**Background**
An operator of several assembly plants moves small parts between store and lines by hand trolley. It wants an indoor delivery robot with a flat load deck and a touchscreen. It will run the fleet itself and pay for every repair.

**Goals**
- Carry 100 kg, typically stacking totes of 445 × 355 × 160 mm, two high, on an open deck no higher than 400 mm. It should accept bolt-on racks later.
- Travel at up to 1 m/s and work eight hours loaded on one charge.
- Recharge within eight hours, by itself at a dock or by cable.
- Put the middle of the screen 900 to 1,150 mm above the floor. A 20 N press on it must not rock the empty robot.
- Detect obstacles across at least 230 degrees ahead and to the sides, no higher than 200 mm above the floor.
- Stop within 1 m from full speed, loaded, from a button at either end, without relying on software.

**Constraints**
- At most 800 mm long, 550 mm wide and 1,250 mm high. It must turn round within a 1 m circle.
- At most 70 kg unladen.
- Dry, level factory floors, with door sills up to 5 mm, crossed in either direction from rest.
- A 100 N shove at the top of the screen housing, about 1,100 mm up, must leave nothing bent.
- No cables exposed outside.
- Plant fitters must be able to change battery, drive wheels and electronics with hand tools, and reach the fuses without removing the body.
- 300 robots a year. Build cost at most €4,500 each.

The designer's answer:

**Grip without losing the castors**

I work with 61.7 kg unladen. Loaded, the robot weighs 161.7 × 9.81 = 1,586 N. Rolling at 2 % takes 32 N and accelerating at 0.5 m/s² takes 81 N. On two 140 mm wheels that is 113 × 0.07 / 2 = 4.0 N m each. Starting over a 5 mm sill is harder: I estimate 252 N, or 8.8 N m each.

Two driven wheels steer by their speed difference. With the axle 100 mm from the rear of a 700 mm body, the front corners would sweep a circle of about 1.24 m. So the axle goes at mid-length, with a castor near each corner, and the circle shrinks to about 0.8 m.

An in-line gearmotor would reach into the battery's space between the wheels, and it has gears to wear. I buy 150 W hub motors instead: 5 N m rated, 10 N m peak, which is 286 N of thrust for the pair. At 137 rpm they give 1 m/s.

Six wheels on a rigid frame would leave a drive wheel hanging over every dip. Springing the castors instead would let an off-centre tote tip the body about the axle. So the body stands on its castors, and each drive wheel trails on a sprung arm, its pivot 90 mm ahead of the axle. The spring gives 111 N at 160 mm from the pivot, so 111 × 160 / 90 = 197 N at the tyre. The weight of wheel and arm brings that to about 230 N. Rubber buffers end the travel at about 10 mm each way.

At a friction of 0.35, two tyres with 230 N each pull only 161 N, too little for the sill. I therefore put the pivot 97 mm above the floor. Each newton of forward thrust then adds 97 / 90 = 1.08 N to the tyre, and the grip rises to 161 / (1 − 0.35 × 1.08) = 259 N. In reverse the same geometry takes load off the tyres.

Stiffer springs would grip better but unload the castors. Empty, these keep 605 − 460 = 145 N. A 20 N press at 1,022 mm shifts 41 N between castor rows 495 mm apart, out of roughly 73 N on each row, and the thrust that holds the robot still takes 13 N more off the front. I stop there.

The castors are bought, rated 80 kg. With the whole loaded robot on two of them, each would carry 793 N, over its rating of 785 N; but the drive wheels take 460 N, which leaves 563 N each.

The arms are milled from 6061 bar, because the pivot bore and the motor shaft's seat must stay true to each other. A clamp with four M6 screws grips the shaft's flats from below.

**A mast over a gap**

The obstacle scanner needs a slot round the front, from 136 to 187 mm up. Posts in the slot would blind it, and a mast taken down to the base plate would stand where the scanner sits. So the side frames reach forward over the slot as cantilevers and carry the mast on top. The slot ends 100 mm ahead of the axle, which leaves about 260 degrees clear.

The mast is a 150 × 50 × 1.5 mm steel box. The 100 N shove gives 74 N m at its foot, or 6 MPa, and pulls about 430 N on the worst of its six M6 screws. They thread into a 6 mm seat. A folded beam welded under the seat closes a box, which takes the mast's twist into both side frames.

On castors alone, the same shove from the side could tip the empty robot over: 100 × 1.1 = 110 N m stands against 605 × 0.167 = 101 N m, plus about 7 N m from the outer drive wheel. So a side foot of 6 mm steel stands ahead of and behind each drive wheel. Its rubber buffer sits 258 mm from the middle and 8 mm above the floor, clear of the sills. With 3 mm of squeeze the robot leans 11 mm in 91 mm, which moves its centre of mass, about 230 mm up, 28 mm outward. The weight then resists with 605 × (0.258 − 0.028) = 139 N m. The outer drive wheel now stands 62 mm inside the foot and helps the shove: pressed in by 3.5 mm, it pushes up with 230 + 3.5 × 11 = 268 N and takes off 268 × 0.062 = 17 N m. That leaves 122 N m against 110. Even the whole 605 N on one foot, 60 mm out from its seat, bends it with 36 N m, or 168 MPa, against a yield of 235.

The deck is 3 mm S235. I neglect the frame's rails and let it span 440 mm from wall to wall under 1,000 N on one tote's footprint. The stress is then 98 MPa; in 2 mm it would be 221 MPa, against a yield of 235. The 2.1 mm deep countersinks also need the thickness. Eight M5 threads under it take racks.

**Sheet metal where the price asks for it**

A moulding tool for the whole body might cost €60,000, or €200 a robot in the first year. So the shell is a 1.2 mm DC01 strip, laser-cut, rolled and closed by one weld, with an 8 mm rod as its rim. The frame is laser-cut too: a 6 mm base plate under 2 mm walls, which need no press tools.

The nose below the slot has rounded corners and two sunken camera pockets. It is ABS sheet formed over one raised tool, with 3 degrees of draft. Only the screen housing gets an injection tool: it combines a glass seat, a camera window and ten screw bosses. The carrier behind the charging contacts is printed in PA12, because one piece has to insulate, part the infrared receivers and hold the rear harnesses.

**Power, stopping and wiring**

I budget 120 W on average. A 38.4 V, 25 Ah lithium iron phosphate pack holds 960 Wh. It sits low, between and behind the drive wheels.

Two stop buttons, one on the head and one in a cup at the rear, open the same loop. Relays then part the motors from their driver and short the windings, with no software involved.

Cables run inside: sensor leads up the front bulkhead, motor leads through grommets in the base plate, with a cover round each loop below it, and one harness down the mast to a plug in its foot. The shell's rear fittings end in two plugs behind a hatch.

**Order of work**

The frame is welded and coated, then laid on its back for castors, buffers, springs and arms. The motors follow the arms, because a fitted tyre covers one bracket screw, and the side feet follow the motors. Battery, sensors, electronics tray, lead covers and nose come next. The shell is wired on the bench, lowered over the frame and plugged in through the hatch. Hatch, deck and mast close the robot.

For service, six screws open the hatch to the fuses and the battery's plug. With the robot raised on blocks and both lead covers off, on two screws each, the battery comes out below on four tray screws. The shaft slots open downward, so a wheel can drop out under the skirt. Its plugs, like the computer, lie under the deck, and the mast's flange clamps the deck: 18 screws come out first. I accept that for a flat deck and a mast with a firm foot.

**Check against the brief**

- Payload and deck: met; 100 kg, 357 mm high, with rack threads.
- Speed: met, 1 m/s.
- Eight hours: 960 / 120 = 8.0 h, with no reserve for an ageing pack. To be tested, and the 120 W measured before a larger pack is ordered. To last eight hours after losing a fifth, the pack must hold 960 / 0.8 = 1,200 Wh, about 31 Ah, and charge at 6 A (31 / 4.6 = 6.7 h); it needs more room, and its extra 2 kg or so narrow the margin at the sill.
- Recharging, by dock or cable: 25 Ah at 5 A is 5 h with the electronics off, or 25 / 3.6 = 6.9 h while they draw 1.4 A, plus the final taper. To be tested.
- Screen height: met, 1,022 mm.
- 20 N press: met by calculation. Above about 73 × 495 / (1,022 + 1.08 × 290) = 27 N, pressed level, the empty robot rocks on its springs. After reversing, its castors trail the other way and that falls to about 20 N; but 20 N square to the leaning glass also presses down, and leaves the front row about 19 N.
- Obstacle view: met, about 260 degrees from a slot below 187 mm.
- Stopping: I estimate 0.6 m at a friction of 0.35, or 0.8 m without counting rolling drag. To be tested.
- Size: met; 704 mm long, 1,113 mm high, 470 mm wide over the body and 540 mm over the side feet.
- Turning circle: met, about 0.8 m.
- Mass: met on the estimate, 61.7 kg, or about 64 kg with the larger pack, which leaves 6 kg under the limit. The forward sill leaves less: grip runs out at about 161.7 × 259 / 252 = 166 kg loaded, only 2 kg above the robot with that pack.
- Sills: forward, with the front castors at the sill, 252 N needed against 259 N of grip, before the larger pack adds its weight; to be tested with it on. From rest with the drive wheels against it: missed, as climbing 5 mm takes a friction of √(70² − 65²) / 65 = 0.40, not 0.35. That needs a tyre with more grip, or a larger wheel. In reverse from rest: missed. Would the buyer let it turn round and cross forwards? If not, the payload must press on the drive wheels too, which takes a new suspension. The model below has neither that, nor the new tyre or wheel, nor the larger pack; wheel, pack, cable covers, pricing and the buyer's answer hold up its release.
- 100 N shove: met by calculation. The mast and its foot are strong enough, and on its side feet the empty robot resists with 122 N m against 110 N m. A sudden shove lands harder on the feet than a steady one; to be tested.
- Cables: open. None shows on the body, but from beneath, the leads of nose cameras and lower rear fittings lie bare behind skirt and apron; their covers are still to be drawn. The two motor leads loop under the base plate, about 70 mm above the floor and inboard of the wheels, where they would lie open. A folded aluminium cover closes each in between battery and arm, 3 mm clear of the moving shaft, and unscrews to let battery or wheel out.
- Service: met; hand tools suffice, with blocks under the robot for battery and wheels, and the fuses are quick to reach; wheels and electronics are slower, as above.
- Cost: not costed; the parts list must be priced against €4,500 before release. Direct-drive motors, laser-cut sheet, the formed nose and bought castors serve it.

Two more limits remain. There is no parking brake: with shorted windings I expect it to creep at about 0.15 m/s on 3 degrees, so it must stay on level floors. Empty, 134 N of thrust would take all the load off the castors (145 / 1.08), so the controller must hold it well below that.

design.py (build123d, millimetres) builds the pieces and their assembly, and ends with product, the parts list, where each made piece names the folder of its shop programs. Its other words: bodies: what moves as one, the first standing still; joins: how the copies of a body hold; joints: a tree, each at 0 in the pose drawn; stops: copies that meet at the end of a range; rolls: how it runs on the floor; springs: their two ends; order: each copy with the way it comes from, and how far; show: about six seconds of the product at work; along: threaded on before the wire is fixed; carries: the load of its use; yearly: how many are made in a year; spec: the ratings, loads, sizes and flows of such a product; drives: what moves each axis; tools: tool points with their payload; harnesses: wires and cables with their ends, holds and runs, cut to length. Part 1 of 3:

FILE: design.py
"""Indoor delivery robot for 100 kg, with a flat deck and a touchscreen on a mast.

The origin lies on the floor between the drive wheels; the robot drives toward -x, and its left side is -y.
Frame and shell pieces share that origin, as they do in their welding jigs.
"""
from functools import cache
from math import asin, atan, cos, degrees, hypot, radians, sin, tan

from build123d import *


SIDES = (-1, 1)  # left, right
UP = (Align.CENTER, Align.CENTER, Align.MIN)
DOWN = (Align.CENTER, Align.CENTER, Align.MAX)
M3_INSERT_BORE, M4_INSERT_BORE = 3.8, 4.8  # 0.2 under the knurl of a heat-set insert

# Shell
WIDTH, NOSE_X, FRONT_X, REAR_X = 470, -360, -350, 338
SKIRT_Z, DECK_Z = 95, 357
CORNER_R, BOW_R, FRONT_LEAN = 40, 1300, 5
BOW_LAND = 16  # straight between the bow and each corner, where the rolls let go
SLOT_X, SLOT_LOW, SLOT_HIGH = -100, 136, 187
SKIN_T, SEAM_Y, SEAM_GAP = 1.2, -188, 0.2  # the seam is welded and dressed
RIM_D = 8
RIM_Z, RIM_INSET = DECK_Z - RIM_D / 2, SKIN_T + RIM_D / 2
LIGHT_Z, LIGHT_H, LIGHT_STARTS, LIGHT_END, LIGHT_WEB = 162, 22, (-72, -31, 8), 263, 5
DIFFUSER_L, DIFFUSER_H, PANE_T, TAPE_T, TAPE_W = 350, 36, 2, 0.5, 6
TAB_X, TAB_Y, TAB_W = -312, 160, 30
SHELL_GAP = 2.5  # between the two weldments, shell and frame

# Rear fittings, as (y, z)
APRON_W, APRON_Z = 200, 65
HATCH_Z, HATCH_SIZE, HATCH_OPENING = 303, (192, 86), (168, 62)
HATCH_SCREWS = [(y, HATCH_Z + z) for z in (-37, 37) for y in (-90, 0, 90)]
VENT_Z, VENT_D, VENT_PITCH, VENT_COUNT = 285, 3, 5, (33, 5)
CUP_AT, CUP_D, CUP_FLOOR_D, CUP_FLANGE_D, CUP_DEPTH = (160, 296), 58, 42, 70, 22
DOCK_WINDOW_Z, DOCK_WINDOW = 186, (57, 40)
CONTACT_ZS, CONTACT_L, CONTACT_W, CONTACT_PROUD = (129, 107), 84, 8, 6
CONTACT_T, CONTACT_SCREW_Y, TERMINAL_Y, CONTACT_THREAD, CONTACT_DRILL = 11, 25, 10, 7.5, 9
CONTACT_HOLES = [(-CONTACT_SCREW_Y, 0), (TERMINAL_Y, 0), (CONTACT_SCREW_Y, 0)]
COLLAR_WALL, CARRIER_T, CARRIER_PAD, CARRIER_GAP = 2, 3, 7, 0.4
CARRIER_SCREW = (0, 144)
CARRIER_W, CARRIER_TIE, CARRIER_STOP_YS, RECEIVER_PITCH, BAFFLE_T = 96, (54, 204), (34, 56), 15, 2.4
PROBES, POWER_AT, SOCKET_AT = [(-15, 81), (15, 81)], (75, 121), (-75, 121)
POST_Y, POST_ZS = 174, (102, 139)
STOP_D, START_D, POWER_D, PROBE_D, SOCKET_D = 16, 22, 19, 16, 8  # threaded barrels for standard panel holes
CUP_PROFILE = [(STOP_D / 2 + 0.15, -SKIN_T / 2), (CUP_FLOOR_D / 2, -SKIN_T / 2), (CUP_D / 2 - SKIN_T, CUP_DEPTH - 1.5 * SKIN_T), (CUP_FLANGE_D / 2, CUP_DEPTH - 1.5 * SKIN_T)]

# Nose and its sensors
NOSE_LEAN, NOSE_BOW_R, NOSE_EDGE_R = 26, 1400, 6
NOSE_DRAFT = 3
NOSE_T = 2.2  # formed from 3 mm sheet
NOSE_GAP = 0.4  # a joint between the plastic nose and the steel skin
NOSE_BOSSES, BOSS_D = [(x, s * 110) for x in (-250, -140) for s in SIDES], 16
CAMERA_X, CAMERA_Y, CAMERA_Z, CAMERA_TILT, CAMERA_YAW = -338, 115, 118, 18, 5
CAMERA_WINDOW, POCKET_W, POCKET_LEDGE = (88, 21), 104, 14
CAMERA_SIZE, CAMERA_FACE, CAMERA_BACK, CAMERA_SCREW_X, CAMERA_USB_X = (90, 22), 3, 23, 15, 35
CAMERA_FOOT_X, CAMERA_FOOT_Y, CAMERA_FOOT_HOLE = 52, 8, 4.5
LIDAR_X, LIDAR_W, LIDAR_D = -298, 60, 52
LIDAR_Z, LIDAR_BASE_H, LIDAR_H, LIDAR_HOLES, LIDAR_SOCKET_H = 97, 36, 81, 44, 30
LIDAR_FOOT = [(x, s * 24) for x in (-205, -187) for s in SIDES]

# Deck
DECK_T = 3
DECK_GAP = 2  # takes the scatter of the rolled and welded shell
DECK_SIDE_Y, DECK_SIDE_XS, DECK_FRONT_X, DECK_REAR = 209, (-155, 0, 155, 286), -286, (302, 86)
DECK_SCREWS = [(x, s * DECK_SIDE_Y) for s in SIDES for x in DECK_SIDE_XS] + [(DECK_REAR[0], s * DECK_REAR[1]) for s in SIDES] + [(DECK_FRONT_X, s * DECK_SIDE_Y) for s in SIDES]
DECK_HOLE, DECK_SINK = 4.8, 9
FIXING_Y, FIXING_XS, PORT_XS, PORT_D = 173, (-228, -61, 61, 228), (-91, 254), 14  # M5 threads and cable ports for racks
FIXINGS, FIXING_HOLE = [(x, s * FIXING_Y) for x in FIXING_XS for s in SIDES], 6

# Frame
SHEET_T, PLATE_T, THIN_T = 2, 6, 1.5
BASE_Z, BASE_Y, FRAME_X, FRAME_Y, RAIL_Y = 118, 230, 300, 222, 160
BASE_TOP, FRAME_TOP, POST_X = BASE_Z + PLATE_T, DECK_Z - DECK_T, REAR_X - SKIN_T - PLATE_T
SEAT_Z, SEAT_XS, BEAM_XS, BEAM_H = FRAME_TOP - PLATE_T, (-326, -215), (-274, -220), 40
BULKHEAD_X, SERVICE_ZS = 255, (266, 326)
CLINCH = {3: (4.2, 6.3, 1.5), 4: (5.4, 7.9, 2), 5: (6.4, 8.7, 2)}  # hole, body, height
GROMMET_HOLE, GROMMET_BORE = 30, 24
MOTOR_WAY, FEED_WAY, ARCH_XS = (-45, 116), (15, 295), (-63, 70)
SENSOR_LANES, BASE_TIE_X, WALL_TIE_Z, LIGHT_TIES, LIGHT_TIE_Z, TRAY_TIE_XS = (-22, 0, 22), -160, 210, (-165, 15, 165), 338, (-10, 105)
LIDAR_TIES = [(x, 11) for x in (12, 82)]

# Castors
CASTOR_D, CASTOR_W, CASTOR_RING_D, CASTOR_GUARD_D = 90, 32, 77, 68
CASTOR_TRAIL, CASTOR_PLATE, CASTOR_HOLES, CASTOR_PLATE_T = 35, (100, 80), (80, 60), 3
CASTOR_FRONT, CASTOR_REAR, CASTOR_Y = -240, 255, 167
CASTORS = {"front left": (CASTOR_FRONT, -CASTOR_Y, -30), "front right": (CASTOR_FRONT, CASTOR_Y, -20),
           "rear left": (CASTOR_REAR, -CASTOR_Y, 60), "rear right": (CASTOR_REAR, CASTOR_Y, 20)}

# Drive wheels
WHEEL_D, WHEEL_W, TRACK, RIM_R, TYRE_NOTCHES, COVER_SCREW_R = 140, 45, 392, 57, 36, 53.5
AXLE_Z = WHEEL_D / 2
SHAFT_D, SHAFT_FLATS, SHAFT_SHOULDER, SHAFT_END, JOURNAL_D = 16, 14, -29, -62, 17
STATOR_R, STACK, TEETH, POLES, MAGNET_R, BEARING_ZS = 46.5, 22, 18, 20, (47, 50), (-22, 10)

# Suspension, measured from the axle
# The body stands on its four castors. Each drive wheel trails on a sprung arm, which presses it down with 230 N, and 11 N more for each mm of bump.
# The pivot stands high, so each newton of forward thrust takes 1.08 N off the castors and puts it on the tyre.
PIVOT_X, PIVOT_Z, SWING = -90, 27, 6.5
ARM_W, ARM_LOW, ARM_TOP, ARM_CORNER, ARM_ROOT_R = 32, -6.5, 22, 6, 10
ARM_NOSE_ZS, ARM_EYE, ARM_TAIL_ZS = (14, 26), 13, (-22, -10)
ARM_Y = TRACK / 2 + SHAFT_SHOULDER - ARM_W / 2
SHAFT_SLOT, ARM_THREAD, ARM_DRILL, M6_CLEAR, EDGE_BREAK = SHAFT_D + 0.1, 14, 18, 6.6, 0.5
CLAMP_L, CLAMP_T, CLAMP_BORE, CLAMP_SINK, CLAMP_SCREWS = 46, 16, 11, 6, [(x, y) for x in (-14, 14) for y in (-8, 8)]  # tightened to 10 N m
BUSH_D, BUSH_BORE, BUSH_L, BUSH_FLANGE, BUSH_GRIP = 14, 12, 12, 1, 0.04
SLEEVE_D, SLEEVE_BORE, SLEEVE_L = BUSH_BORE - 0.05, 8.2, ARM_W + 2 * BUSH_FLANGE + 0.6
BRACKET_T, BRACKET_W, BRACKET_SCREWS = 4, 50, [(-16, 24), (16, 24)]
BRACKET_H = BASE_Z - AXLE_Z - PIVOT_Z
BUMP_X, DROOP_X, BUFFER_D, BUFFER_H, BUFFER_STUD = -3, -142, 20, 15, 6
SPRING_X, SPRING_D, SPRING_WIRE, SPRING_COILS, SPRING_FREE = 70, 32, 2.8, 7, 85  # 3.6 N/mm: 111 N as fitted, 46 at full droop, 176 at full bump
SPRING_SEAT_T, SPRING_SEAT_H, SPIGOT_D, SPIGOT_LEAD = 2, 7, 25, 2
SPRING_Z = AXLE_Z + ARM_TAIL_ZS[1] + SPRING_SEAT_T
SPRING_L = BASE_Z - SPRING_SEAT_T - SPRING_Z
ARM_XS = (DROOP_X - BUFFER_D / 2 - 2, SPRING_X + SPRING_D / 2)

# Side feet, ahead of and behind each drive wheel: they catch the empty robot when it is shoved sideways
SIDE_FOOT_X, SIDE_FOOT_W, SIDE_FOOT_END, SIDE_FOOT_GAP = 136, 36, 270, 8
SIDE_FOOT_BUFFER_Y, SIDE_FOOT_Z = SIDE_FOOT_END - 12, SIDE_FOOT_GAP + BUFFER_H
SIDE_FOOT_HOLES = [(-9, 184), (9, 184)]
SIDE_FOOT_LINE = [(171, BASE_Z - PLATE_T / 2), (204, BASE_Z - PLATE_T / 2), (238, SIDE_FOOT_Z + PLATE_T / 2), (SIDE_FOOT_END, SIDE_FOOT_Z + PLATE_T / 2)]

# Battery
BATTERY, BATTERY_X, BATTERY_Z, PAD_T = (300, 160, 180), 95, 54, 2
BATTERY_TOP = BATTERY_Z + BATTERY[2]
STRAP_T, STRAP_PAD_T = 3, 3  # the pad is squeezed to 2 as the tray is drawn up
WELL_Y, WELL_L, WELL_SCREW_Y, WELL_SCREW_XS = BATTERY[1] / 2 + 2, 240, 96, (-100, 100)
BATTERY_LEAD = (127, -62)

# Covers of the motor leads, between battery and swing arm
LEAD_COVER_XS, LEAD_COVER_YS, LEAD_COVER_FLOOR, LEAD_COVER_STEP = (-59, 14), (86, 131), 51, (109, 106)  # the step, as (y, z), clears the battery tray's flange
LEAD_COVER_SCREWS = [(x, s * 120) for s in SIDES for x in (24, 38)]

# Electronics
TRAY_Z, TRAY_XS, TRAY_Y, LUG_Y, LUG_REACH = 260, (-94, 251), 157, 141, 15
BOARD_T, STANDOFF_L = 1.6, 8
TRAY_TOP, BOARD_Z = TRAY_Z + SHEET_T, TRAY_Z + STANDOFF_L
DRIVER, DRIVER_AT, DRIVER_HOLES = (97, 150, 31), (48, -72), (70, 141)
COMPUTER, COMPUTER_AT, COMPUTER_HOLES = (90, 124, 42), (60, 89), (70, 115)
POWER_BOARD, POWER_BOARD_AT, POWER_BOARD_HOLES = (96, 160), (195, -50), [(x, y) for x in (-43, 43) for y in (-75, 0, 75)]
CONTROL_BOARD, CONTROL_BOARD_AT, CONTROL_BOARD_HOLES = (96, 90), (195, 85), [(x, y) for x in (-43, 43) for y in (-40, 40)]
LIGHT_BOARD, LIGHT_BOARD_X, LIGHT_BOARD_HOLES, LIGHT_PLUG_X = (330, 26), 95, [(-157, 0), (0, -9), (0, 9), (157, 0)], 140
BRAKE_BOARD, BRAKE_BOARD_AT, BRAKE_BOARD_HOLES = (96, 56), (-68, 308), [(x, y) for x in (-43, 43) for y in (-23, 23)]
DOCK_BOARD, DOCK_BOARD_HOLES, DOCK_BOARD_DEPTH = (76, 26), (-33, 33), 11
SOCKET_H, SOCKET_PROUD = 15, 1  # sockets of the cased units, as (end, y, width, height)
DRIVER_SOCKETS = {"left phases": (-1, -46, 12, 6), "left sensors": (-1, -22, 13, 7), "right sensors": (-1, 10, 13, 7), "right phases": (-1, 34, 12, 6),
                  "supply": (1, 29, 15.5, 8.2), "control": (1, 53, 15, 6)}
COMPUTER_SOCKETS = {"screen": (-1, -42, 12, 9), "left": (-1, -21, 12.5, 5), "lidar": (-1, 0, 12, 9), "right": (-1, 39, 12.5, 5),
                    "supply": (1, -35, 8, 8.5), "serial": (1, 20, 10, 6)}
BUTTON_DEEP, PROBE_DEEP, SOCKET_DEEP, TAG_L = 24, 20, 14, 4
BUTTON_TAGS, SOCKET_TAGS = [(-3, -3), (-3, 3), (3, -3), (3, 3)], [(0, 2), (0, -2)]

# Mast
MAST_FRONT, MAST_W, MAST_DEPTH, MAST_R = -322, 150, 50, 3
MAST_WALL = 1.5
MAST_X = MAST_FRONT + MAST_DEPTH / 2
FLANGE_L, FLANGE_W, FLANGE_T, COLLAR_H, COLLAR_T = 76, 220, 5, 46, 3
MAST_SCREWS = [(x, s * 95) for s in SIDES for x in (-311, -285, -259)]

# Head, in the plane of its face: x to the user's right, y up from the lower edge
HEAD_EDGE, HEAD_W, HEAD_H, HEAD_DEPTH, HEAD_R = (-353, 0, 957), 200, 163, 44, 18
HEAD_LEAN = 30
GLASS, GLASS_Y, GLASS_T = (181, 104), 75, 1.8
STOP_X, START_X, BUTTON_DEPTH = -45, 45, 24
CHIN_X, CHIN_Z, CHIN_LEAN, CHIN_L, CHIN_WINDOW = -350, 947, 36, 46, (122, 34)
HEAD_DRAFT, CHIN_BEVEL = 1.5, 27  # they free the mould and its slide
HEAD_BUTTONS, CHIN_SEAT = [(STOP_X, STOP_D + 0.5), (START_X, START_D + 0.5)], (CHIN_WINDOW[0] + 0.6, CHIN_WINDOW[1] + 0.6, 2.3)
HEAD_WALL, FACE_T, PANEL = 3, 3.5, (165, 98, 5)
CHIN_SCREWS, CHIN_BOSS_Z = [(s * 17, 20.5) for s in SIDES], -27
SCREEN_BACK = GLASS_T + PANEL[2] + PAD_T
HEAD_SCREWS = [(s * 87, y) for s in SIDES for y in (13, HEAD_H - 13)]
SCREEN_SCREWS = [(s * 74, y) for s in SIDES for y in (16, 134)]
SCREEN_BOARD, SCREEN_BOARD_AT, SCREEN_BOARD_HOLES = (90, 56), (10, 68), (82, 48)
SPEAKER_AT, SPEAKER_HOLES, PANEL_LEAD, HEAD_TIE = (-68, 106), 32, (70, 68), (-55, 46)
SCREEN_SOCKETS = {"mast": (-38, 0, 5, 16, 6), "panel": (33, 0, 5, 18, 4), "camera": (20, 0, 5, 10, 6), "speaker": (-25, 22, 6, 5, 6),
                  "left": (20, -22, 3, 3, 1.2), "right": (-25, -22, 3, 3, 1.2)}  # x, y, width, length, height

# The load
TOTE, TOTE_AT, TOTE_FOOT, TOTE_RIB, TOTE_RIB_XS, TOTE_RIB_YS = (445, 355, 160), (-7, 20), 6, 10, (72, 160, 200), (70, 120, 155)

HEAD = Plane(HEAD_EDGE, x_dir=(0, -1, 0), z_dir=(-cos(radians(HEAD_LEAN)), 0, sin(radians(HEAD_LEAN)))).location
CHIN = Plane((CHIN_X, 0, CHIN_Z), x_dir=(0, -1, 0), z_dir=(-cos(radians(CHIN_LEAN)), 0, -sin(radians(CHIN_LEAN)))).location * Pos(0, -CHIN_L / 2)
REAR = Plane.YZ.offset(REAR_X).location
FLIP = Rot(180, 0, 0)
HEEL = (HEAD * Pos(0, 0, -HEAD_DEPTH)).position  # the head's lower rear edge, which lies in the plane of the mast's mitre
MITRE_Z = HEEL.Z + (MAST_FRONT - HEEL.X) / tan(radians(HEAD_LEAN))
MAST_L = MITRE_Z + MAST_DEPTH / 2 / tan(radians(HEAD_LEAN)) - DECK_Z - FLANGE_T
CAMERA_FEET = [Pos(CAMERA_X, s * CAMERA_Y, CAMERA_Z) * Rot(0, 0, -s * CAMERA_YAW) for s in SIDES]
CAMERA_AIM = Plane((0, 0, 0), x_dir=(0, -1, 0), z_dir=(-cos(radians(CAMERA_TILT)), 0, sin(radians(CAMERA_TILT)))).location
CAMERA_FOOT_SCREWS = [tuple((foot * Pos(CAMERA_FOOT_X, s * CAMERA_FOOT_Y)).position)[:2] for foot in CAMERA_FEET for s in SIDES]
PIVOT_BRACKETS = [Pos(PIVOT_X, s * ARM_Y, AXLE_Z + PIVOT_Z) * Rot(0, 0, turn) * Pos(0, SLEEVE_L / 2) for s in SIDES for turn in (0, 180)]
PIVOT_SCREWS = [tuple((bracket * Pos(p)).position)[:2] for bracket in PIVOT_BRACKETS for p in BRACKET_SCREWS]
SIDE_FEET = [Pos(x, 0) * Rot(0, 0, turn) for turn in (180, 0) for x in (-SIDE_FOOT_X, SIDE_FOOT_X)]
SIDE_FOOT_SCREWS = [tuple((foot * Pos(p)).position)[:2] for foot in SIDE_FEET for p in SIDE_FOOT_HOLES]
WELL_SCREWS = [(BATTERY_X + x, s * WELL_SCREW_Y) for x in WELL_SCREW_XS for s in SIDES]
STRAP_SCREWS = [(BATTERY_X, s * WELL_SCREW_Y) for s in SIDES]
TAB_RUN = FRONT_X + BOW_R + (RIM_Z - SLOT_HIGH - THIN_T) * tan(radians(FRONT_LEAN)) - TAB_X  # from the bow's centre at the tabs' height
TAB_REACH = BOW_R - SKIN_T - hypot(TAB_RUN, TAB_Y) - 0.12
TABS = [Pos(TAB_X, s * TAB_Y, SLOT_HIGH + THIN_T) * Rot(0, 0, -s * degrees(atan(TAB_Y / TAB_RUN))) for s in SIDES]
LUGS = [Pos(x, s * LUG_Y, TRAY_Z) * Rot(0, 0, turn) for x, turn in ((SLOT_X + SHEET_T, 0), (BULKHEAD_X, 180)) for s in SIDES]
TRAY_SCREWS = [tuple((lug * Pos(LUG_REACH, 0)).position)[:2] for lug in LUGS]


# Sketch helpers

def corners(centre, size):
    return [(centre[0] + i * size[0] / 2, centre[1] + j * size[1] / 2) for i in SIDES for j in SIDES]


UNIT_SCREWS = corners(DRIVER_AT, DRIVER_HOLES) + corners(COMPUTER_AT, COMPUTER_HOLES)
BOARD_SCREWS = [(at[0] + x, at[1] + y) for at, screws in ((POWER_BOARD_AT, POWER_BOARD_HOLES), (CONTROL_BOARD_AT, CONTROL_BOARD_HOLES)) for x, y in screws]


def holes(points, d):
    with Locations(*points):
        Circle(d / 2)


def panel(x0, x1, y0, y1, r=0, mode=Mode.ADD):
    with Locations(((x0 + x1) / 2, (y0 + y1) / 2)):
        if r:
            RectangleRounded(abs(x1 - x0), abs(y1 - y0), r, mode=mode)
        else:
            Rectangle(abs(x1 - x0), abs(y1 - y0), mode=mode)


def tie_bars(points, angle=0, slot=5):
    """Two slots leave a bar for a cable tie; the cable runs at that angle."""
    with Locations(*[Pos(p) * Rot(0, 0, angle) * Pos(0, s * (slot / 2 + 2)) for p in points for s in SIDES]):
        SlotOverall(2 * slot, slot)


def folded(plane, points, t, r=None):
    """The section of a bent sheet about its middle line; the inside radius is one thickness unless given."""
    with BuildSketch(plane) as section:
        with BuildLine():
            FilletPolyline(*points, radius=(r or t) + t / 2)
        trace(line_width=t)
    return section.sketch


def hat(half, foot, crown_z, foot_z):
    return [(-foot, foot_z), (-half, foot_z), (-half, crown_z), (half, crown_z), (half, foot_z), (foot, foot_z)]


BOW_ANGLE = asin((WIDTH / 2 - CORNER_R) / hypot(BOW_R - CORNER_R, BOW_LAND)) - atan(BOW_LAND / (BOW_R - CORNER_R))


def plan_line(inset, rear=REAR_X, gap=0):
    """The body's outline from above, from the middle of the rear round to it again."""
    r, half, out = CORNER_R - inset, WIDTH / 2 - inset, Vector(-cos(BOW_ANGLE), sin(BOW_ANGLE))
    bow = Vector(FRONT_X + BOW_R, 0) + out * (BOW_R - inset)
    land = bow + Vector(out.Y, -out.X) * BOW_LAND
    side_x, back = land.X - out.X * r, rear - inset
    with BuildLine() as line:
        ThreePointArc((bow.X, -bow.Y), (FRONT_X + inset, 0), bow)
        for s in SIDES:
            Line((bow.X, s * bow.Y), (land.X, s * land.Y))
            RadiusArc((land.X, s * land.Y), (side_x, s * half), s * r)
            Line((side_x, s * half), (back - r, s * half))
            RadiusArc((back - r, s * half), (back, s * (half - r)), s * r)
            Line((back, s * (half - r)), (back, s * gap / 2))
    return Wire(line.edges())


@cache
def hull(inset):
    """The body's outer shape, less inset: upright sides and rear, and a bowed front that leans in toward the slot."""
    lean = Pos(FRONT_X, 0, RIM_Z) * Rot(0, -FRONT_LEAN, 0) * Pos(-FRONT_X, 0)
    front = lean * Face(plan_line(inset, 2 * REAR_X))
    with BuildPart() as body:
        extrude(front, amount=DECK_Z, both=True)
        with BuildSketch(Plane.XY.offset(APRON_Z)):
            panel(2 * FRONT_X, REAR_X - inset, inset - WIDTH / 2, WIDTH / 2 - inset, CORNER_R - inset)
        extrude(amount=RIM_Z - APRON_Z, mode=Mode.INTERSECT)
    return body.part


# Shell, nose and deck

def make_shell_skin():
    outer, inner = hull(0), hull(SKIN_T)
    with BuildPart() as skin:
        add(outer)
        add(inner, mode=Mode.SUBTRACT)
        with BuildSketch(Plane.XZ):  # scanner slot and skirt line
            panel(NOSE_X, SLOT_X, 0, SLOT_HIGH)
            panel(NOSE_X, REAR_X - CORNER_R, 0, SKIRT_Z)
        extrude(amount=WIDTH, both=True, mode=Mode.SUBTRACT)
        for start, end in zip(LIGHT_STARTS, [x - LIGHT_WEB + LIGHT_H / 3 for x in LIGHT_STARTS[1:]] + [LIGHT_END]):
            with BuildSketch(Plane.XZ):  # side light: each part round in front and hollow behind
                panel(start, end + LIGHT_H, LIGHT_Z - LIGHT_H / 2, LIGHT_Z + LIGHT_H / 2, LIGHT_H / 2 - 1)
                with Locations((end - LIGHT_H / 3, LIGHT_Z)):
                    Circle(0.75 * LIGHT_H, align=(Align.MIN, Align.CENTER), mode=Mode.SUBTRACT)
            extrude(amount=WIDTH, both=True, mode=Mode.SUBTRACT)
        with BuildSketch(Plane(REAR)):  # beside the apron
            for s in SIDES:
                panel(s * APRON_W / 2, s * WIDTH, 0, SKIRT_Z)
        extrude(amount=-CORNER_R, mode=Mode.SUBTRACT)
        with BuildSketch(Plane(REAR)):
            panel(SEAM_Y, SEAM_Y + SEAM_GAP, 0, DECK_Z)
            with Locations((0, HATCH_Z)):
                RectangleRounded(*HATCH_OPENING, 3)
            with Locations((0, DOCK_WINDOW_Z)):
                RectangleRounded(DOCK_WINDOW[0] + 0.6, DOCK_WINDOW[1] + 0.6, 1.3)
            with Locations(*[(0, z) for z in CONTACT_ZS]):
                SlotOverall(CONTACT_L + 2 * COLLAR_WALL + 0.6, CONTACT_W + 2 * COLLAR_WALL + 0.6)
            holes(HATCH_SCREWS, CLINCH[3][0])
            holes([CUP_AT], CUP_D)
            holes(PROBES, PROBE_D + 0.3)
            holes([POWER_AT], POWER_D + 0.3)
            holes([SOCKET_AT], SOCKET_D + 0.3)
            holes([CARRIER_SCREW], 3.4)
            holes([(s * POST_Y, z) for s in SIDES for z in POST_ZS], 5)
        extrude(amount=-2 * SKIN_T, mode=Mode.SUBTRACT)
    return skin.part


def make_shell_rim():
    """A rod welded inside the skin's top edge makes the round rim."""
    path = plan_line(RIM_INSET, gap=2 * SEAM_GAP)
    with BuildPart() as rim:
        with BuildSketch(Plane(path @ 0, z_dir=path % 0)):
            Circle(RIM_D / 2)
        sweep(path=path)
    return rim.part


def make_stop_cup():
    section = folded(Plane.XZ, CUP_PROFILE, SKIN_T, 2 * SKIN_T)
    with BuildPart() as cup:
        revolve(section.faces(), Axis.Z)
    return cup.part


def make_shell_tab():
    with BuildPart() as tab:
        with BuildSketch():
            panel(-TAB_REACH, 10, -TAB_W / 2, TAB_W / 2, 1)
            SlotCenterToCenter(2 * DECK_GAP, 5, mode=Mode.SUBTRACT)
        extrude(amount=SHEET_T)
    return tab.part


def make_hatch():
    with BuildPart() as hatch:
        with BuildSketch():
            RectangleRounded(*HATCH_SIZE, 4)
        extrude(amount=SKIN_T)
        with BuildSketch():
            holes([(y, z - HATCH_Z) for y, z in HATCH_SCREWS], 3.6)
            with Locations((0, VENT_Z - HATCH_Z)), GridLocations(VENT_PITCH, VENT_PITCH, *VENT_COUNT):
                Circle(VENT_D / 2)
        extrude(amount=SKIN_T, mode=Mode.SUBTRACT)
    return hatch.part


def slab(length, width, t, r):
    with BuildPart() as plate:
        with BuildSketch():
            RectangleRounded(length, width, r)
        extrude(amount=t)
    return plate.part


def make_light_diffuser():
    return slab(DIFFUSER_L, DIFFUSER_H, PANE_T, 3)


def make_diffuser_tape():
    """Double-sided foam lets the acrylic grow on the steel."""
    with BuildPart() as tape:
        with BuildSketch():
            RectangleRounded(DIFFUSER_L, DIFFUSER_H, 3)
            RectangleRounded(DIFFUSER_L - 2 * TAPE_W, DIFFUSER_H - 2 * TAPE_W, 1, mode=Mode.SUBTRACT)
        extrude(amount=TAPE_T)
    return tape.part


def make_dock_window():
    return slab(*DOCK_WINDOW, PANE_T, 1)


def make_dock_carrier():
    """Insulates the contacts from the skin, and holds the dock window, the infrared board and the rear harnesses. z = 0 lies on the skin's inside.

    In docking the thin skin gives at a few newtons, and the pad behind the contacts comes to bear on two tongues of the base plate, which take the push.
    """
    low, high = CONTACT_ZS[1] - 10, DOCK_WINDOW_Z + 26
    with BuildPart() as carrier:
        with BuildSketch():
            panel(-CARRIER_W / 2, CARRIER_W / 2, low, high, 5)
            panel(-CARRIER_TIE[0] - 9, CARRIER_TIE[0] + 9, CARRIER_TIE[1] - 10, high, 5)
        extrude(amount=-CARRIER_T)
        with BuildSketch():
            panel(-CARRIER_W / 2, CARRIER_W / 2, low, CARRIER_SCREW[1], 5)
        extrude(amount=-CARRIER_PAD)
        chamfer(carrier.edges().group_by(Axis.Z)[0], 1.5)
        with Locations(*[(s * CARRIER_TIE[0], CARRIER_TIE[1], -CARRIER_T) for s in SIDES]):  # bridges for cable ties
            Box(6, 11, CARRIER_PAD - CARRIER_T, align=DOWN)
            Box(6, 5, 2, align=DOWN, mode=Mode.SUBTRACT)
        with BuildSketch(Plane.XY.offset(-CARRIER_PAD)):
            with Locations(*[(0, z) for z in CONTACT_ZS]):
                SlotOverall(CONTACT_L + 2 * COLLAR_WALL, CONTACT_W + 2 * COLLAR_WALL)
        extrude(amount=CARRIER_PAD + SKIN_T + CONTACT_PROUD / 2)
        chamfer(carrier.edges().group_by(Axis.Z)[-1], EDGE_BREAK)
        with Locations(CARRIER_SCREW):
            Cylinder(4.5, CARRIER_PAD, align=DOWN)
            Hole(M3_INSERT_BORE / 2)
        with Locations(*[(y, DOCK_WINDOW_Z, -DOCK_BOARD_DEPTH) for y in DOCK_BOARD_HOLES]):
            Cylinder(4, DOCK_BOARD_DEPTH, align=UP)
            Cylinder(M3_INSERT_BORE / 2, 6, align=UP, mode=Mode.SUBTRACT)
        with BuildSketch(Plane.XY.offset(SKIN_T + CONTACT_PROUD)):
            with Locations(*[(0, z) for z in CONTACT_ZS]):
                SlotOverall(CONTACT_L + 0.6, CONTACT_W + 0.6)
        extrude(amount=-CONTACT_T, mode=Mode.SUBTRACT)
        with BuildSketch():
            holes([(s * CONTACT_SCREW_Y, z) for s in SIDES for z in CONTACT_ZS], 3.6)
            for z in CONTACT_ZS:  # the ring terminals lie on the brass itself
                panel(6 - CONTACT_SCREW_Y, TERMINAL_Y + 5, z - 3.6, z + 3.6, 3)
            with Locations((0, DOCK_WINDOW_Z)):
                RectangleRounded(DOCK_WINDOW[0] - 10, DOCK_WINDOW[1] - 10, 2)
        extrude(amount=-CARRIER_PAD, mode=Mode.SUBTRACT)
        with Locations(*[(s * RECEIVER_PITCH / 2, DOCK_WINDOW_Z) for s in SIDES]):  # baffles part the three receivers' views
            Box(BAFFLE_T, DOCK_WINDOW[1] - 4, DOCK_BOARD_DEPTH - 1, align=DOWN)
    return carrier.part


def blind_threads(places, d, tap_drill, thread, drilled):
    """Tapped holes that go down -z from each place."""
    with Locations(*places):
        Cylinder(d / 2, thread, align=DOWN, mode=Mode.SUBTRACT)
        Cylinder(tap_drill / 2, drilled, align=DOWN, mode=Mode.SUBTRACT)


def make_charging_contact():
    with BuildPart() as contact:
        with BuildSketch():
            SlotOverall(CONTACT_L, CONTACT_W)
        extrude(amount=-CONTACT_T)
        chamfer(contact.edges().group_by(Axis.Z)[0], 2 * EDGE_BREAK)
        blind_threads(CONTACT_HOLES, 3, 2.5, CONTACT_THREAD, CONTACT_DRILL)
    return contact.part


@cache
def nose_body(inset, past=0):
    """The nose as a solid, less inset; past runs it on beyond its trim lines."""
    low, high, lean, draft = SKIRT_Z - past, SLOT_LOW - inset, radians(NOSE_LEAN), tan(radians(NOSE_DRAFT))
    foot, crown = (WIDTH / 2 - inset - (z - SKIRT_Z) * draft for z in (SKIRT_Z - 60, high))
    flare, reach = inset * tan(radians(22.5)), 12
    with BuildPart() as pocket:  # round each camera, with walls at 45 degrees
        with BuildSketch(Plane.XY.offset(-inset)):
            panel(-POCKET_W / 2 - flare, POCKET_W / 2 + flare, -POCKET_LEDGE - flare, 40, 8 + flare)
        with BuildSketch(Plane.XY.offset(reach - inset)):
            panel(-POCKET_W / 2 - flare - reach, POCKET_W / 2 + flare + reach, -POCKET_LEDGE - flare - reach, 40 + reach, 8 + flare + reach)
        loft(ruled=True)
        fillet(pocket.edges().group_by(Axis.Z)[0], 3 + inset)
    with BuildPart() as nose:
        with BuildSketch(Plane.YZ.offset(SLOT_X - NOSE_GAP + past)):
            Polygon((-foot, SKIRT_Z - 60), (foot, SKIRT_Z - 60), (crown, high), (-crown, high), align=None)
        extrude(amount=NOSE_X)
        with Locations(Pos(NOSE_X, 0, SKIRT_Z) * Rot(0, NOSE_LEAN, 0) * Pos(NOSE_BOW_R, 0)):
            Cylinder(NOSE_BOW_R - inset, WIDTH, mode=Mode.INTERSECT)
        front = nose.faces().filter_by(GeomType.CYLINDER)[0]
        fillet([e for e in front.edges() if abs(e.center().Y) > WIDTH / 3], CORNER_R - inset)
        fillet([e for e in nose.faces().sort_by(Axis.Z)[-1].edges() if e.center().X < SLOT_X - 1], NOSE_EDGE_R - inset)
        split(bisect_by=Plane.XY.offset(low))
        with Locations(*[foot * CAMERA_AIM for foot in CAMERA_FEET]):
            add(pocket.part, mode=Mode.SUBTRACT)
    return nose.part


def make_nose():
    outer, inner = nose_body(0), nose_body(NOSE_T, 5)
    with BuildPart() as nose:
        add(outer)
        add(inner, mode=Mode.SUBTRACT)
        with BuildSketch(*[Plane(foot * CAMERA_AIM) for foot in CAMERA_FEET]):
            SlotOverall(*CAMERA_WINDOW)
        extrude(amount=NOSE_T + 1, both=True, mode=Mode.SUBTRACT)
        with BuildSketch(Plane((LIDAR_X, 0, SLOT_LOW))):
            RectangleRounded(LIDAR_W + 2, LIDAR_W + 2, 2.5)
        extrude(amount=-NOSE_T - 1, mode=Mode.SUBTRACT)
    return nose.part


NOSE_BOSS_H = SLOT_LOW - NOSE_T - BASE_TOP


def make_nose_boss():
    with BuildPart() as boss:
        Cylinder(BOSS_D / 2, NOSE_BOSS_H, align=UP)
        Hole(M4_INSERT_BORE / 2)
    return boss.part


def make_deck():
    outline = Face(plan_line(SKIN_T + RIM_D + DECK_GAP))
    with BuildPart() as deck:
        extrude(outline, amount=DECK_T, dir=(0, 0, 1))
        with BuildSketch():
            holes([(x, s * FIXING_Y) for x in PORT_XS for s in SIDES], PORT_D)
            holes([(MAST_X, 0)], GROMMET_HOLE)
            holes(MAST_SCREWS, 7)
        extrude(amount=DECK_T, mode=Mode.SUBTRACT)
        with Locations(*[(*p, DECK_T) for p in DECK_SCREWS]):
            CounterSinkHole(DECK_HOLE / 2, DECK_SINK / 2, counter_sink_angle=90)  # ISO 10642 M4
        with Locations(*[(*p, DECK_T) for p in FIXINGS]):
            CounterSinkHole(FIXING_HOLE / 2, DECK_SINK / 2, counter_sink_angle=90)
    return deck.part


# Welded frame

CASTOR_BOLTS = [p for x, y, _ in CASTORS.values() for p in corners((x, y), CASTOR_HOLES)]
BASE_M6 = CASTOR_BOLTS + PIVOT_SCREWS + SIDE_FOOT_SCREWS + WELL_SCREWS + STRAP_SCREWS + [(x, s * ARM_Y) for x in (DROOP_X, BUMP_X, SPRING_X) for s in SIDES]


def make_base_plate():
    with BuildPart() as base:
        with BuildSketch():
            panel(-FRAME_X - 2, POST_X, -BASE_Y, BASE_Y, 32)
        extrude(amount=PLATE_T)
        with BuildSketch():
            panel(NOSE_X, -222, -94, 94, 10)  # scanner and camera plugs
            panel(285, REAR_X + 20, -CARRIER_STOP_YS[0], CARRIER_STOP_YS[0], 10)  # the rear fittings lie between and beside two tongues that back the dock carrier
            panel(REAR_X - SKIN_T - CARRIER_PAD - CARRIER_GAP, REAR_X, -APRON_W / 2, APRON_W / 2)
            panel(BATTERY_X - BATTERY[0] / 2 - 5, BATTERY_X + BATTERY[0] / 2 + 5, -WELL_Y - 3.5, WELL_Y + 3.5, 12)
            for s in SIDES:
                panel(*ARCH_XS, s * (TRACK / 2 - 27), s * WIDTH, 5)
                panel(285, REAR_X + 20, s * CARRIER_STOP_YS[1], s * APRON_W / 2, 10)
            holes([(MOTOR_WAY[0], s * MOTOR_WAY[1]) for s in SIDES], GROMMET_HOLE)
            holes(BASE_M6, 6)
            holes(LIDAR_FOOT + LEAD_COVER_SCREWS, 4)
            holes(CAMERA_FOOT_SCREWS, CAMERA_FOOT_HOLE)
            holes(NOSE_BOSSES, 5.5)
            tie_bars([(BASE_TIE_X, y) for y in SENSOR_LANES], slot=PLATE_T)
        extrude(amount=PLATE_T, mode=Mode.SUBTRACT)
    return base.part


def stop_button_notch():
    """The wired rear stop button passes here as the shell is lowered."""
    panel(REAR_X - CUP_DEPTH - BUTTON_DEEP - TAG_L - 12, REAR_X, CUP_AT[0] - 17, CUP_AT[0] + 17, 5)


@cache
def make_right_side_frame():
    """Its front reaches over the scanner slot and carries the mast."""
    y, z = FRAME_Y - SHEET_T / 2, FRAME_TOP - SHEET_T / 2
    section = folded(Plane.YZ, [(y, BASE_TOP), (y, z), (RAIL_Y, z)], SHEET_T)
    with BuildPart() as side:
        extrude(section, amount=FRAME_X, both=True)
        with BuildSketch(Plane.XZ):
            panel(NOSE_X, SLOT_X + SHEET_T, 0, SLOT_HIGH + THIN_T)
            panel(NOSE_X, SEAT_XS[1], SEAT_Z, DECK_Z)
            for x0, x1, z0 in ((-205, -125, 225), (-70, 70, 200), (95, 235, 200)):
                panel(x0, x1, z0, 315, 15)
            holes([(0, AXLE_Z + 10)], WHEEL_D + 12)
            holes([(LIGHT_BOARD_X + x, LIGHT_Z + z) for x, z in LIGHT_BOARD_HOLES], CLINCH[3][0])
            holes([(LIGHT_BOARD_X + LIGHT_PLUG_X, LIGHT_Z)], 25)
        extrude(amount=-WIDTH, mode=Mode.SUBTRACT)
        with BuildSketch(Plane.XY.offset(FRAME_TOP)):
            holes([(x, DECK_SIDE_Y) for x in DECK_SIDE_XS], CLINCH[4][0])
            holes([(x, FIXING_Y) for x in FIXING_XS[1:]], CLINCH[5][0])
            holes([(x, FIXING_Y) for x in PORT_XS], PORT_D + 2)
            stop_button_notch()
        extrude(amount=-SHEET_T, mode=Mode.SUBTRACT)
    return side.part


def make_left_side_frame():
    return mirror(make_right_side_frame(), Plane.XZ)


def bulkhead(x, flange_end):
    """A wall across the frame whose top flange lies between the side frames' rails."""
    z = FRAME_TOP - SHEET_T / 2
    section = folded(Plane.XZ, [(x + SHEET_T / 2, BASE_TOP), (x + SHEET_T / 2, z), (flange_end, z)], SHEET_T)
    with BuildPart() as wall:
        extrude(section, amount=FRAME_Y - SHEET_T, both=True)
        with BuildSketch(Plane.YZ):
            for s in SIDES:
                panel(s * (RAIL_Y - 0.5), s * WIDTH, FRAME_TOP - 10, DECK_Z)
        extrude(amount=WIDTH, both=True, mode=Mode.SUBTRACT)
    return wall.part


def make_front_bulkhead():
    blank, ear = bulkhead(SLOT_X, SLOT_X - 28), WIDTH / 2 - SKIN_T - SHELL_GAP
    with BuildPart() as wall:
        add(blank)
        with BuildSketch(Plane.YZ.offset(SLOT_X)):  # closes the back of the scanner slot
            panel(-ear, ear, BASE_TOP, SLOT_HIGH + THIN_T)
        extrude(amount=SHEET_T)
        with BuildSketch(Plane.YZ.offset(SLOT_X)):
            panel(-36, 36, BASE_Z, SLOT_LOW - 2, 3)
            holes([FEED_WAY], GROMMET_HOLE)
            with Locations(BRAKE_BOARD_AT):
                holes(BRAKE_BOARD_HOLES, CLINCH[3][0])
            tie_bars([(y, WALL_TIE_Z) for y in (*SENSOR_LANES, -MOTOR_WAY[1], MOTOR_WAY[1])], 90)
            for y0, y1 in ((-190, -130), (55, 190)):
                panel(y0, y1, 275, 325, 12)
        extrude(amount=SHEET_T, mode=Mode.SUBTRACT)
    return wall.part


def make_rear_bulkhead():
    blank = bulkhead(BULKHEAD_X, DECK_REAR[0] + 8)
    with BuildPart() as wall:
        add(blank)
        with BuildSketch(Plane.YZ.offset(BULKHEAD_X)):
            panel(-HATCH_OPENING[0] / 2, HATCH_OPENING[0] / 2, *SERVICE_ZS, 10)  # from the hatch, a hand reaches the fuses and the plugs of battery and shell
            panel(-HATCH_OPENING[0] / 4, HATCH_OPENING[0] / 4, 170, 235, 12)
            tie_bars([(y, LIGHT_TIE_Z) for y in LIGHT_TIES])
        extrude(amount=SHEET_T, mode=Mode.SUBTRACT)
        with BuildSketch(Plane.XY.offset(FRAME_TOP)):
            holes([(DECK_REAR[0], s * DECK_REAR[1]) for s in SIDES], CLINCH[4][0])
            stop_button_notch()
            panel(REAR_X - BUTTON_DEEP - TAG_L - 22, REAR_X, 8 - DECK_REAR[1], DECK_REAR[1] - 8, 5)  # the shell's wiring passes here
        extrude(amount=-SHEET_T, mode=Mode.SUBTRACT)
    return wall.part


def make_slot_ceiling():
    outline = Pos((RIM_Z - SLOT_HIGH) * tan(radians(FRONT_LEAN)), 0) * Face(plan_line(SKIN_T + SHELL_GAP))
    with BuildPart() as ceiling:
        extrude(outline, amount=THIN_T, dir=(0, 0, 1))
        with BuildSketch():
            panel(SLOT_X, WIDTH, -WIDTH, WIDTH)
            holes([(TAB_X, s * TAB_Y) for s in SIDES], CLINCH[4][0])
        extrude(amount=THIN_T, mode=Mode.SUBTRACT)
    return ceiling.part


def make_mast_seat():
    half = [(SEAT_XS[1], FRAME_Y), (-FRAME_X, FRAME_Y), (-FRAME_X, 135), (SEAT_XS[0], FLANGE_W / 2 - 8)]
    with BuildPart() as seat:
        with BuildSketch():
            Polygon(*half, *[(x, -y) for x, y in reversed(half)], align=None)
        extrude(amount=PLATE_T)
        with BuildSketch():
            panel(NOSE_X, MAST_X + 20, -21, 21, 15)
            for s in SIDES:  # the shell's tabs pass here
                panel(NOSE_X, TAB_X + 18, s * (TAB_Y - TAB_W / 2 - 6), s * (TAB_Y + TAB_W / 2 + 6), 5)
            holes(MAST_SCREWS, 6)
            holes([(DECK_FRONT_X, s * DECK_SIDE_Y) for s in SIDES], 4)
            holes([(FIXING_XS[0], s * FIXING_Y) for s in SIDES], 5)
        extrude(amount=PLATE_T, mode=Mode.SUBTRACT)
    return seat.part


def make_mast_beam():
    """Welded under the mast seat, it closes a box that takes the mast's twist."""
    low = SHEET_T / 2 - BEAM_H
    section = folded(Plane.XZ, [(BEAM_XS[0], 0), (BEAM_XS[0], low), (BEAM_XS[1], low), (BEAM_XS[1], 0)], SHEET_T)
    with BuildPart() as beam:
        extrude(section, amount=FRAME_Y - SHEET_T, both=True)
        with BuildSketch(Plane.XY.offset(-BEAM_H)):
            tie_bars([(sum(BEAM_XS) / 2, 0)])
        extrude(amount=SHEET_T, mode=Mode.SUBTRACT)
    return beam.part


def make_tray_lug():
    section = folded(Plane.XZ, [(SHEET_T / 2, -22), (SHEET_T / 2, -SHEET_T / 2), (LUG_REACH + 9, -SHEET_T / 2)], SHEET_T)
    with BuildPart() as lug:
        extrude(section, amount=12, both=True)
        with Locations((LUG_REACH, 0)):
            Hole(CLINCH[4][0] / 2)
    return lug.part


def make_shell_post():
    with BuildPart() as post:
        with BuildSketch():
            panel(-12, 12, POST_ZS[0] - 7, POST_ZS[1] + 7, 3)
        extrude(amount=PLATE_T)
        with Locations(*[(0, z) for z in POST_ZS]):
            Hole(2)
    return post.part


# Battery, trays and brackets

def make_battery_tray():
    """Screwed under the base plate, so that the pack drops out below."""
    floor, end = BATTERY_Z - PAD_T - SHEET_T / 2, BATTERY[0] / 2 + 2
    across = folded(Plane.YZ, hat(WELL_Y, WELL_SCREW_Y + 10, floor, BASE_Z - SHEET_T / 2), SHEET_T)
    along = folded(Plane.XZ, [(-end, floor + 25), (-end, floor), (end, floor), (end, floor + 25)], SHEET_T)
    with BuildPart() as tray:
        extrude(across, amount=WELL_L / 2, both=True)
        extrude(along, amount=55, both=True)
        with BuildSketch(Plane.XY.offset(BASE_Z)):
            holes([(x, s * WELL_SCREW_Y) for x in WELL_SCREW_XS for s in SIDES], 7.4)
            for s in SIDES:  # clear of the strap's screws
                panel(-8, 8, s * (WELL_SCREW_Y - 4), s * WIDTH, 3)
        extrude(amount=-SHEET_T, mode=Mode.SUBTRACT)
    return tray.part


def make_battery_strap():
    section = folded(Plane.YZ, hat(WELL_Y + 0.5, WELL_SCREW_Y + 10, BATTERY_TOP + PAD_T + STRAP_T / 2, BASE_TOP + STRAP_T / 2), STRAP_T)
    with BuildPart() as strap:
        extrude(section, amount=15, both=True)
        with Locations(*[(0, s * WELL_SCREW_Y, BASE_TOP) for s in SIDES]):
            Hole(3.7)
    return strap.part


def make_battery_pad():
    return slab(BATTERY[0] - 10, 106, PAD_T, 5)


def make_strap_pad():
    return slab(30, BATTERY[1] - 10, STRAP_PAD_T, 3)


@cache
def make_right_lead_cover():
    """Closes in the loop of the motor's lead; battery and arm close its sides."""
    (front, back), (inner, outer), top = LEAD_COVER_XS, LEAD_COVER_YS, BASE_Z - SHEET_T / 2
    section = folded(Plane.XZ.offset(-(inner + outer) / 2), [(front, BASE_Z - 6), (front, LEAD_COVER_FLOOR), (back, LEAD_COVER_FLOOR), (back, top), (back + 32, top)], SHEET_T)
    with BuildPart() as cover:
        extrude(section, amount=(outer - inner) / 2, both=True)
        with BuildSketch(Plane.XY.offset(LEAD_COVER_STEP[1])):
            panel(0, back + 40, inner - 5, LEAD_COVER_STEP[0])
        extrude(amount=20, mode=Mode.SUBTRACT)
        with Locations(*LEAD_COVER_SCREWS[2:]):
            Hole(2.25)
    return cover.part


def make_left_lead_cover():
    return mirror(make_right_lead_cover(), Plane.XZ)


def make_electronics_tray():
    y, z = TRAY_Y - SHEET_T / 2, SHEET_T / 2
    section = folded(Plane.YZ.offset(sum(TRAY_XS) / 2), [(-y, -14), (-y, z), (y, z), (y, -14)], SHEET_T)
    with BuildPart() as tray:
        extrude(section, amount=(TRAY_XS[1] - TRAY_XS[0]) / 2, both=True)
        with BuildSketch():
            panel(SLOT_X - 20, -25, -124, 124, 10)  # cables rise here
            holes(TRAY_SCREWS, 5)
            holes([BATTERY_LEAD], GROMMET_HOLE)
            holes(UNIT_SCREWS, CLINCH[4][0])
            holes(BOARD_SCREWS, CLINCH[3][0])
            tie_bars([(x, FEED_WAY[0]) for x in TRAY_TIE_XS] + LIDAR_TIES)
        extrude(amount=SHEET_T, mode=Mode.SUBTRACT)
    return tray.part


def make_lidar_bracket():
    low, high, step = LIDAR_Z - SHEET_T / 2, BASE_Z - SHEET_T / 2, LIDAR_X + 43
    section = folded(Plane.XZ, [(LIDAR_X - LIDAR_W / 2, low), (step, low), (step, high), (LIDAR_FOOT[-1][0] + 9, high)], SHEET_T)
    with BuildPart() as bracket:
        extrude(section, amount=36, both=True)
        with BuildSketch():
            holes(corners((LIDAR_X, 0), (LIDAR_HOLES, LIDAR_HOLES)), 3.4)
            holes(LIDAR_FOOT, 4.5)
        extrude(amount=BASE_Z, mode=Mode.SUBTRACT)
    return bracket.part


def make_camera_bracket():
    tip = (CAMERA_AIM * Pos(0, -9, -CAMERA_BACK - SHEET_T / 2)).position
    z = BASE_TOP + SHEET_T / 2 - CAMERA_Z
    section = folded(Plane.XZ, [(tip.X, tip.Z), (tip.X + (z - tip.Z) * tan(radians(CAMERA_TILT)), z), (CAMERA_FOOT_X + 8, z)], SHEET_T)
    with BuildPart() as bracket:
        extrude(section, amount=CAMERA_SCREW_X + 6, both=True)
        with Locations(*[CAMERA_AIM * Pos(s * CAMERA_SCREW_X, 0) for s in SIDES]):
            Hole(1.7)
        with Locations(*[(CAMERA_FOOT_X, s * CAMERA_FOOT_Y) for s in SIDES]):
            Hole(CLINCH[4][0] / 2)
    return bracket.part


def bare_board(size, screws):
    with BuildPart() as board:
        with BuildSketch():
            RectangleRounded(*size, 2)
        extrude(amount=BOARD_T)
        with Locations(*screws):
            Hole(1.6)
    return board.part


def make_power_board():
    return bare_board(POWER_BOARD, POWER_BOARD_HOLES)


def make_control_board():
    return bare_board(CONTROL_BOARD, CONTROL_BOARD_HOLES)


def make_light_board():
    return bare_board(LIGHT_BOARD, LIGHT_BOARD_HOLES)


def make_brake_board():
    return bare_board(BRAKE_BOARD, BRAKE_BOARD_HOLES)


def make_dock_board():
    return bare_board(DOCK_BOARD, [(x, 0) for x in DOCK_BOARD_HOLES])


# Suspension

ARM_OUTLINE = [  # clockwise from the nose, which meets the droop buffer, over the pivot's eye and the axle to the tail, which carries the spring
    (ARM_XS[0], ARM_NOSE_ZS[1]), (DROOP_X + BUFFER_D, ARM_NOSE_ZS[1]), (PIVOT_X - ARM_EYE, PIVOT_Z + ARM_EYE), (PIVOT_X + ARM_EYE, PIVOT_Z + ARM_EYE),
    (BUMP_X - BUFFER_D, ARM_TOP), (CLAMP_L / 2, ARM_TOP), (SPRING_X - SPRING_D / 2 - 6, ARM_TAIL_ZS[1]), (ARM_XS[1], ARM_TAIL_ZS[1]), (ARM_XS[1], ARM_TAIL_ZS[0]),
    (CLAMP_L / 2 + 21, ARM_TAIL_ZS[0]), (CLAMP_L / 2 + 5, ARM_LOW), (-CLAMP_L / 2 - 5, ARM_LOW), (ARM_XS[0], ARM_NOSE_ZS[0])]
ARM_ROOTS = [ARM_OUTLINE[k] for k in (1, 4, 6, 10)]

def make_swing_arm():
    """The motor shaft's flats stand 0.5 proud of the slot, so the clamp squeezes them."""
    with BuildPart() as arm:
        with BuildSketch(Plane.XZ) as side:
            Polygon(*ARM_OUTLINE, align=None)
            fillet([side.vertices().sort_by_distance(root)[0] for root in ARM_ROOTS], ARM_ROOT_R)
        extrude(amount=ARM_W / 2, both=True)
        Box(SHAFT_SLOT, ARM_W, SHAFT_FLATS, mode=Mode.SUBTRACT)
        with Locations(*[Pos(PIVOT_X, s * ARM_W / 2, PIVOT_Z) * Rot(-s * 90, 0, 0) for s in SIDES]):
            CounterSinkHole(BUSH_D / 2, BUSH_D / 2 + EDGE_BREAK, counter_sink_angle=90)  # H7 for the bushes
        blind_threads([Pos(*p, ARM_LOW) * FLIP for p in CLAMP_SCREWS], 6, 5, ARM_THREAD, ARM_DRILL)
        with Locations((SPRING_X, 0)):
            Hole(3)
    return arm.part


def make_suspension_spring():
    """Its ends are closed and ground; the two of a robot are paired by force."""
    return tube(SPRING_D, SPRING_D - 2 * SPRING_WIRE, SPRING_L)


def make_spring_seat():
    with BuildPart() as seat:
        Cylinder(SPRING_D / 2, SPRING_SEAT_T, align=UP)
        Cylinder(SPIGOT_D / 2, SPRING_SEAT_H, align=UP)
        chamfer(seat.edges().group_by(Axis.Z)[-1], SPIGOT_LEAD)
        Hole(M6_CLEAR / 2)
    return seat.part


def make_shaft_clamp():
    with BuildPart() as clamp:
        with BuildSketch():
            RectangleRounded(CLAMP_L, ARM_W, ARM_CORNER)
        extrude(amount=-CLAMP_T)
        with Locations(*[Pos(*p, -CLAMP_T) * FLIP for p in CLAMP_SCREWS]):
            CounterBoreHole(M6_CLEAR / 2, CLAMP_BORE / 2, CLAMP_SINK)
    return clamp.part


def make_pivot_sleeve():
    with BuildPart() as sleeve:
        Cylinder(SLEEVE_D / 2, SLEEVE_L, align=UP)
        chamfer(sleeve.edges().filter_by(GeomType.CIRCLE), EDGE_BREAK)
        Hole(SLEEVE_BORE / 2)
    return sleeve.part


def make_pivot_bracket():
    top = BRACKET_H - BRACKET_T / 2
    section = folded(Plane.YZ, [(BRACKET_T / 2, -14), (BRACKET_T / 2, top), (BRACKET_SCREWS[0][1] + 10, top)], BRACKET_T)
    with BuildPart() as bracket:
        extrude(section, amount=BRACKET_W / 2, both=True)
        fillet(bracket.edges().filter_by(Axis.Y).group_by(Axis.Z)[0], 14)
        with Locations(Plane.XZ):
            Hole(SLEEVE_BORE / 2)
        with Locations(*BRACKET_SCREWS):
            Hole(3.5)
    return bracket.part


def make_side_foot():
    section = folded(Plane.YZ, SIDE_FOOT_LINE, PLATE_T)
    with BuildPart() as foot:
        extrude(section, amount=SIDE_FOOT_W / 2, both=True)
        fillet(foot.edges().filter_by(Axis.Z).group_by(Axis.Y)[-1], 8)
        with Locations(*SIDE_FOOT_HOLES):
            Hole(M6_CLEAR / 2)
        with Locations((0, SIDE_FOOT_BUFFER_Y)):
            Hole(3)
    return foot.part


def tube(outer, bore, length):
    with BuildPart() as ring:
        Cylinder(outer / 2, length, align=UP)
        Hole(bore / 2)
    return ring.part


# Mast and head

def make_mast():
    with BuildPart() as mast:
        with BuildSketch():
            RectangleRounded(MAST_DEPTH, MAST_W, MAST_R)
            RectangleRounded(MAST_DEPTH - 2 * MAST_WALL, MAST_W - 2 * MAST_WALL, MAST_R - MAST_WALL, mode=Mode.SUBTRACT)
        extrude(amount=MAST_L + 2 * MAST_DEPTH)
        split(bisect_by=Plane((0, 0, MAST_L), z_dir=Plane(HEAD).z_dir), keep=Keep.BOTTOM)
    return mast.part


def make_mast_flange():
    with BuildPart() as flange:
        with BuildSketch():
            panel(MAST_FRONT, MAST_FRONT + FLANGE_L, -FLANGE_W / 2, FLANGE_W / 2, 12)
        extrude(amount=FLANGE_T)
        with BuildSketch():
            panel(MAST_X - 19, MAST_X + 19, -60, 60, 10)
            holes(MAST_SCREWS, 6.6)
        extrude(amount=FLANGE_T, mode=Mode.SUBTRACT)
    return flange.part


def make_mast_collar():
    front, back, y = MAST_R - MAST_DEPTH / 2, (MAST_DEPTH + COLLAR_T) / 2, (MAST_W + COLLAR_T) / 2 + 0.2
    section = folded(Plane.XY.offset(COLLAR_H / 2), [(front, -y), (back, -y), (back, y), (front, y)], COLLAR_T)
    with BuildPart() as collar:
        extrude(section, amount=COLLAR_H / 2, both=True)
    return collar.part


def head_outline(inset):
    panel(inset - HEAD_W / 2, HEAD_W / 2 - inset, inset, HEAD_H - inset, HEAD_R - inset)


def make_head_plate():  # closes the back of the head
    with BuildPart() as plate:
        with BuildSketch():
            head_outline(HEAD_WALL + 0.4)
        extrude(amount=SHEET_T)
        with BuildSketch():
            panel(-70, 70, -20, 72, 8)
            holes(HEAD_SCREWS, 4.8)
            with Locations(SPEAKER_AT), GridLocations(5.5, 5.5, 5, 5):
                Circle(1.5)
        extrude(amount=SHEET_T, mode=Mode.SUBTRACT)
    return plate.part


@cache
def head_body(inset):
    """Head and chin as one drafted solid; less a wall, it is the room inside, which runs out into the mast."""
    side, tip = Plane(HEAD.inverse() * Plane.XZ.location), (CHIN * Pos(0, -CHIN_L / 2)).position
    if inset:
        low, back = (CHIN * Pos(0, -CHIN_L / 2 - 5, -FACE_T)).position, (HEAD * Pos(0, 10, -HEAD_DEPTH - 16)).position
        profile = [(CHIN_X + FACE_T, HEAD_EDGE[2] + 2), (CHIN_X + FACE_T, CHIN_Z + FACE_T * tan(radians(CHIN_LEAN / 2))), (low.X, low.Z), (back.X, back.Z)]
    else:
        back = (HEAD * Pos(0, 10, -HEAD_DEPTH)).position
        profile = [(CHIN_X, HEAD_EDGE[2]), (CHIN_X, CHIN_Z), (tip.X, tip.Z), (MAST_FRONT, tip.Z), (MAST_FRONT, MITRE_Z), (back.X, back.Z)]
    half = [(MAST_W / 2 - inset - (z + HEAD_DEPTH) * tan(radians(HEAD_DRAFT)), z) for z in (-2 * HEAD_DEPTH, 0)]
    with BuildPart() as chin:
        with BuildSketch(side) as section:
            Polygon(*profile, align=None)
            fillet(section.vertices().sort_by_distance((CHIN_X, CHIN_Z))[0], 6 - inset)
        extrude(amount=MAST_W, both=True)
        with BuildSketch(Plane.XZ):
            Polygon(*half, *[(-x, z) for x, z in reversed(half)], align=None)
        extrude(amount=HEAD_H, both=True, mode=Mode.INTERSECT)
    with BuildPart() as body:
        with BuildSketch(Plane.XY.offset(-HEAD_DEPTH)):
            head_outline(inset)
        extrude(amount=HEAD_DEPTH - (FACE_T if inset else 0), taper=HEAD_DRAFT)
        fillet(body.edges().group_by(Axis.Z)[-1], 1 if inset else 3)
        add(chin.part)
    return body.part


def insert_bosses(points, z, bore, depth):
    """Drafted bosses from the back of the face to z, cored down to the face; a heat-set insert fills each bore, and its knurl melts into the wall."""
    high = -FACE_T - z
    with Locations(*[(*p, z) for p in points]):
        Cone(bore / 2 + 2.2, bore / 2 + 2.2 + high / 100, high, align=UP)
        Cone(bore / 2 + 0.04, bore / 2 - 0.03, min(depth, high), align=UP, mode=Mode.SUBTRACT)
        Cone(bore / 2 - 0.15, bore / 2 - 0.15 - high / 100, high, align=UP, mode=Mode.SUBTRACT)
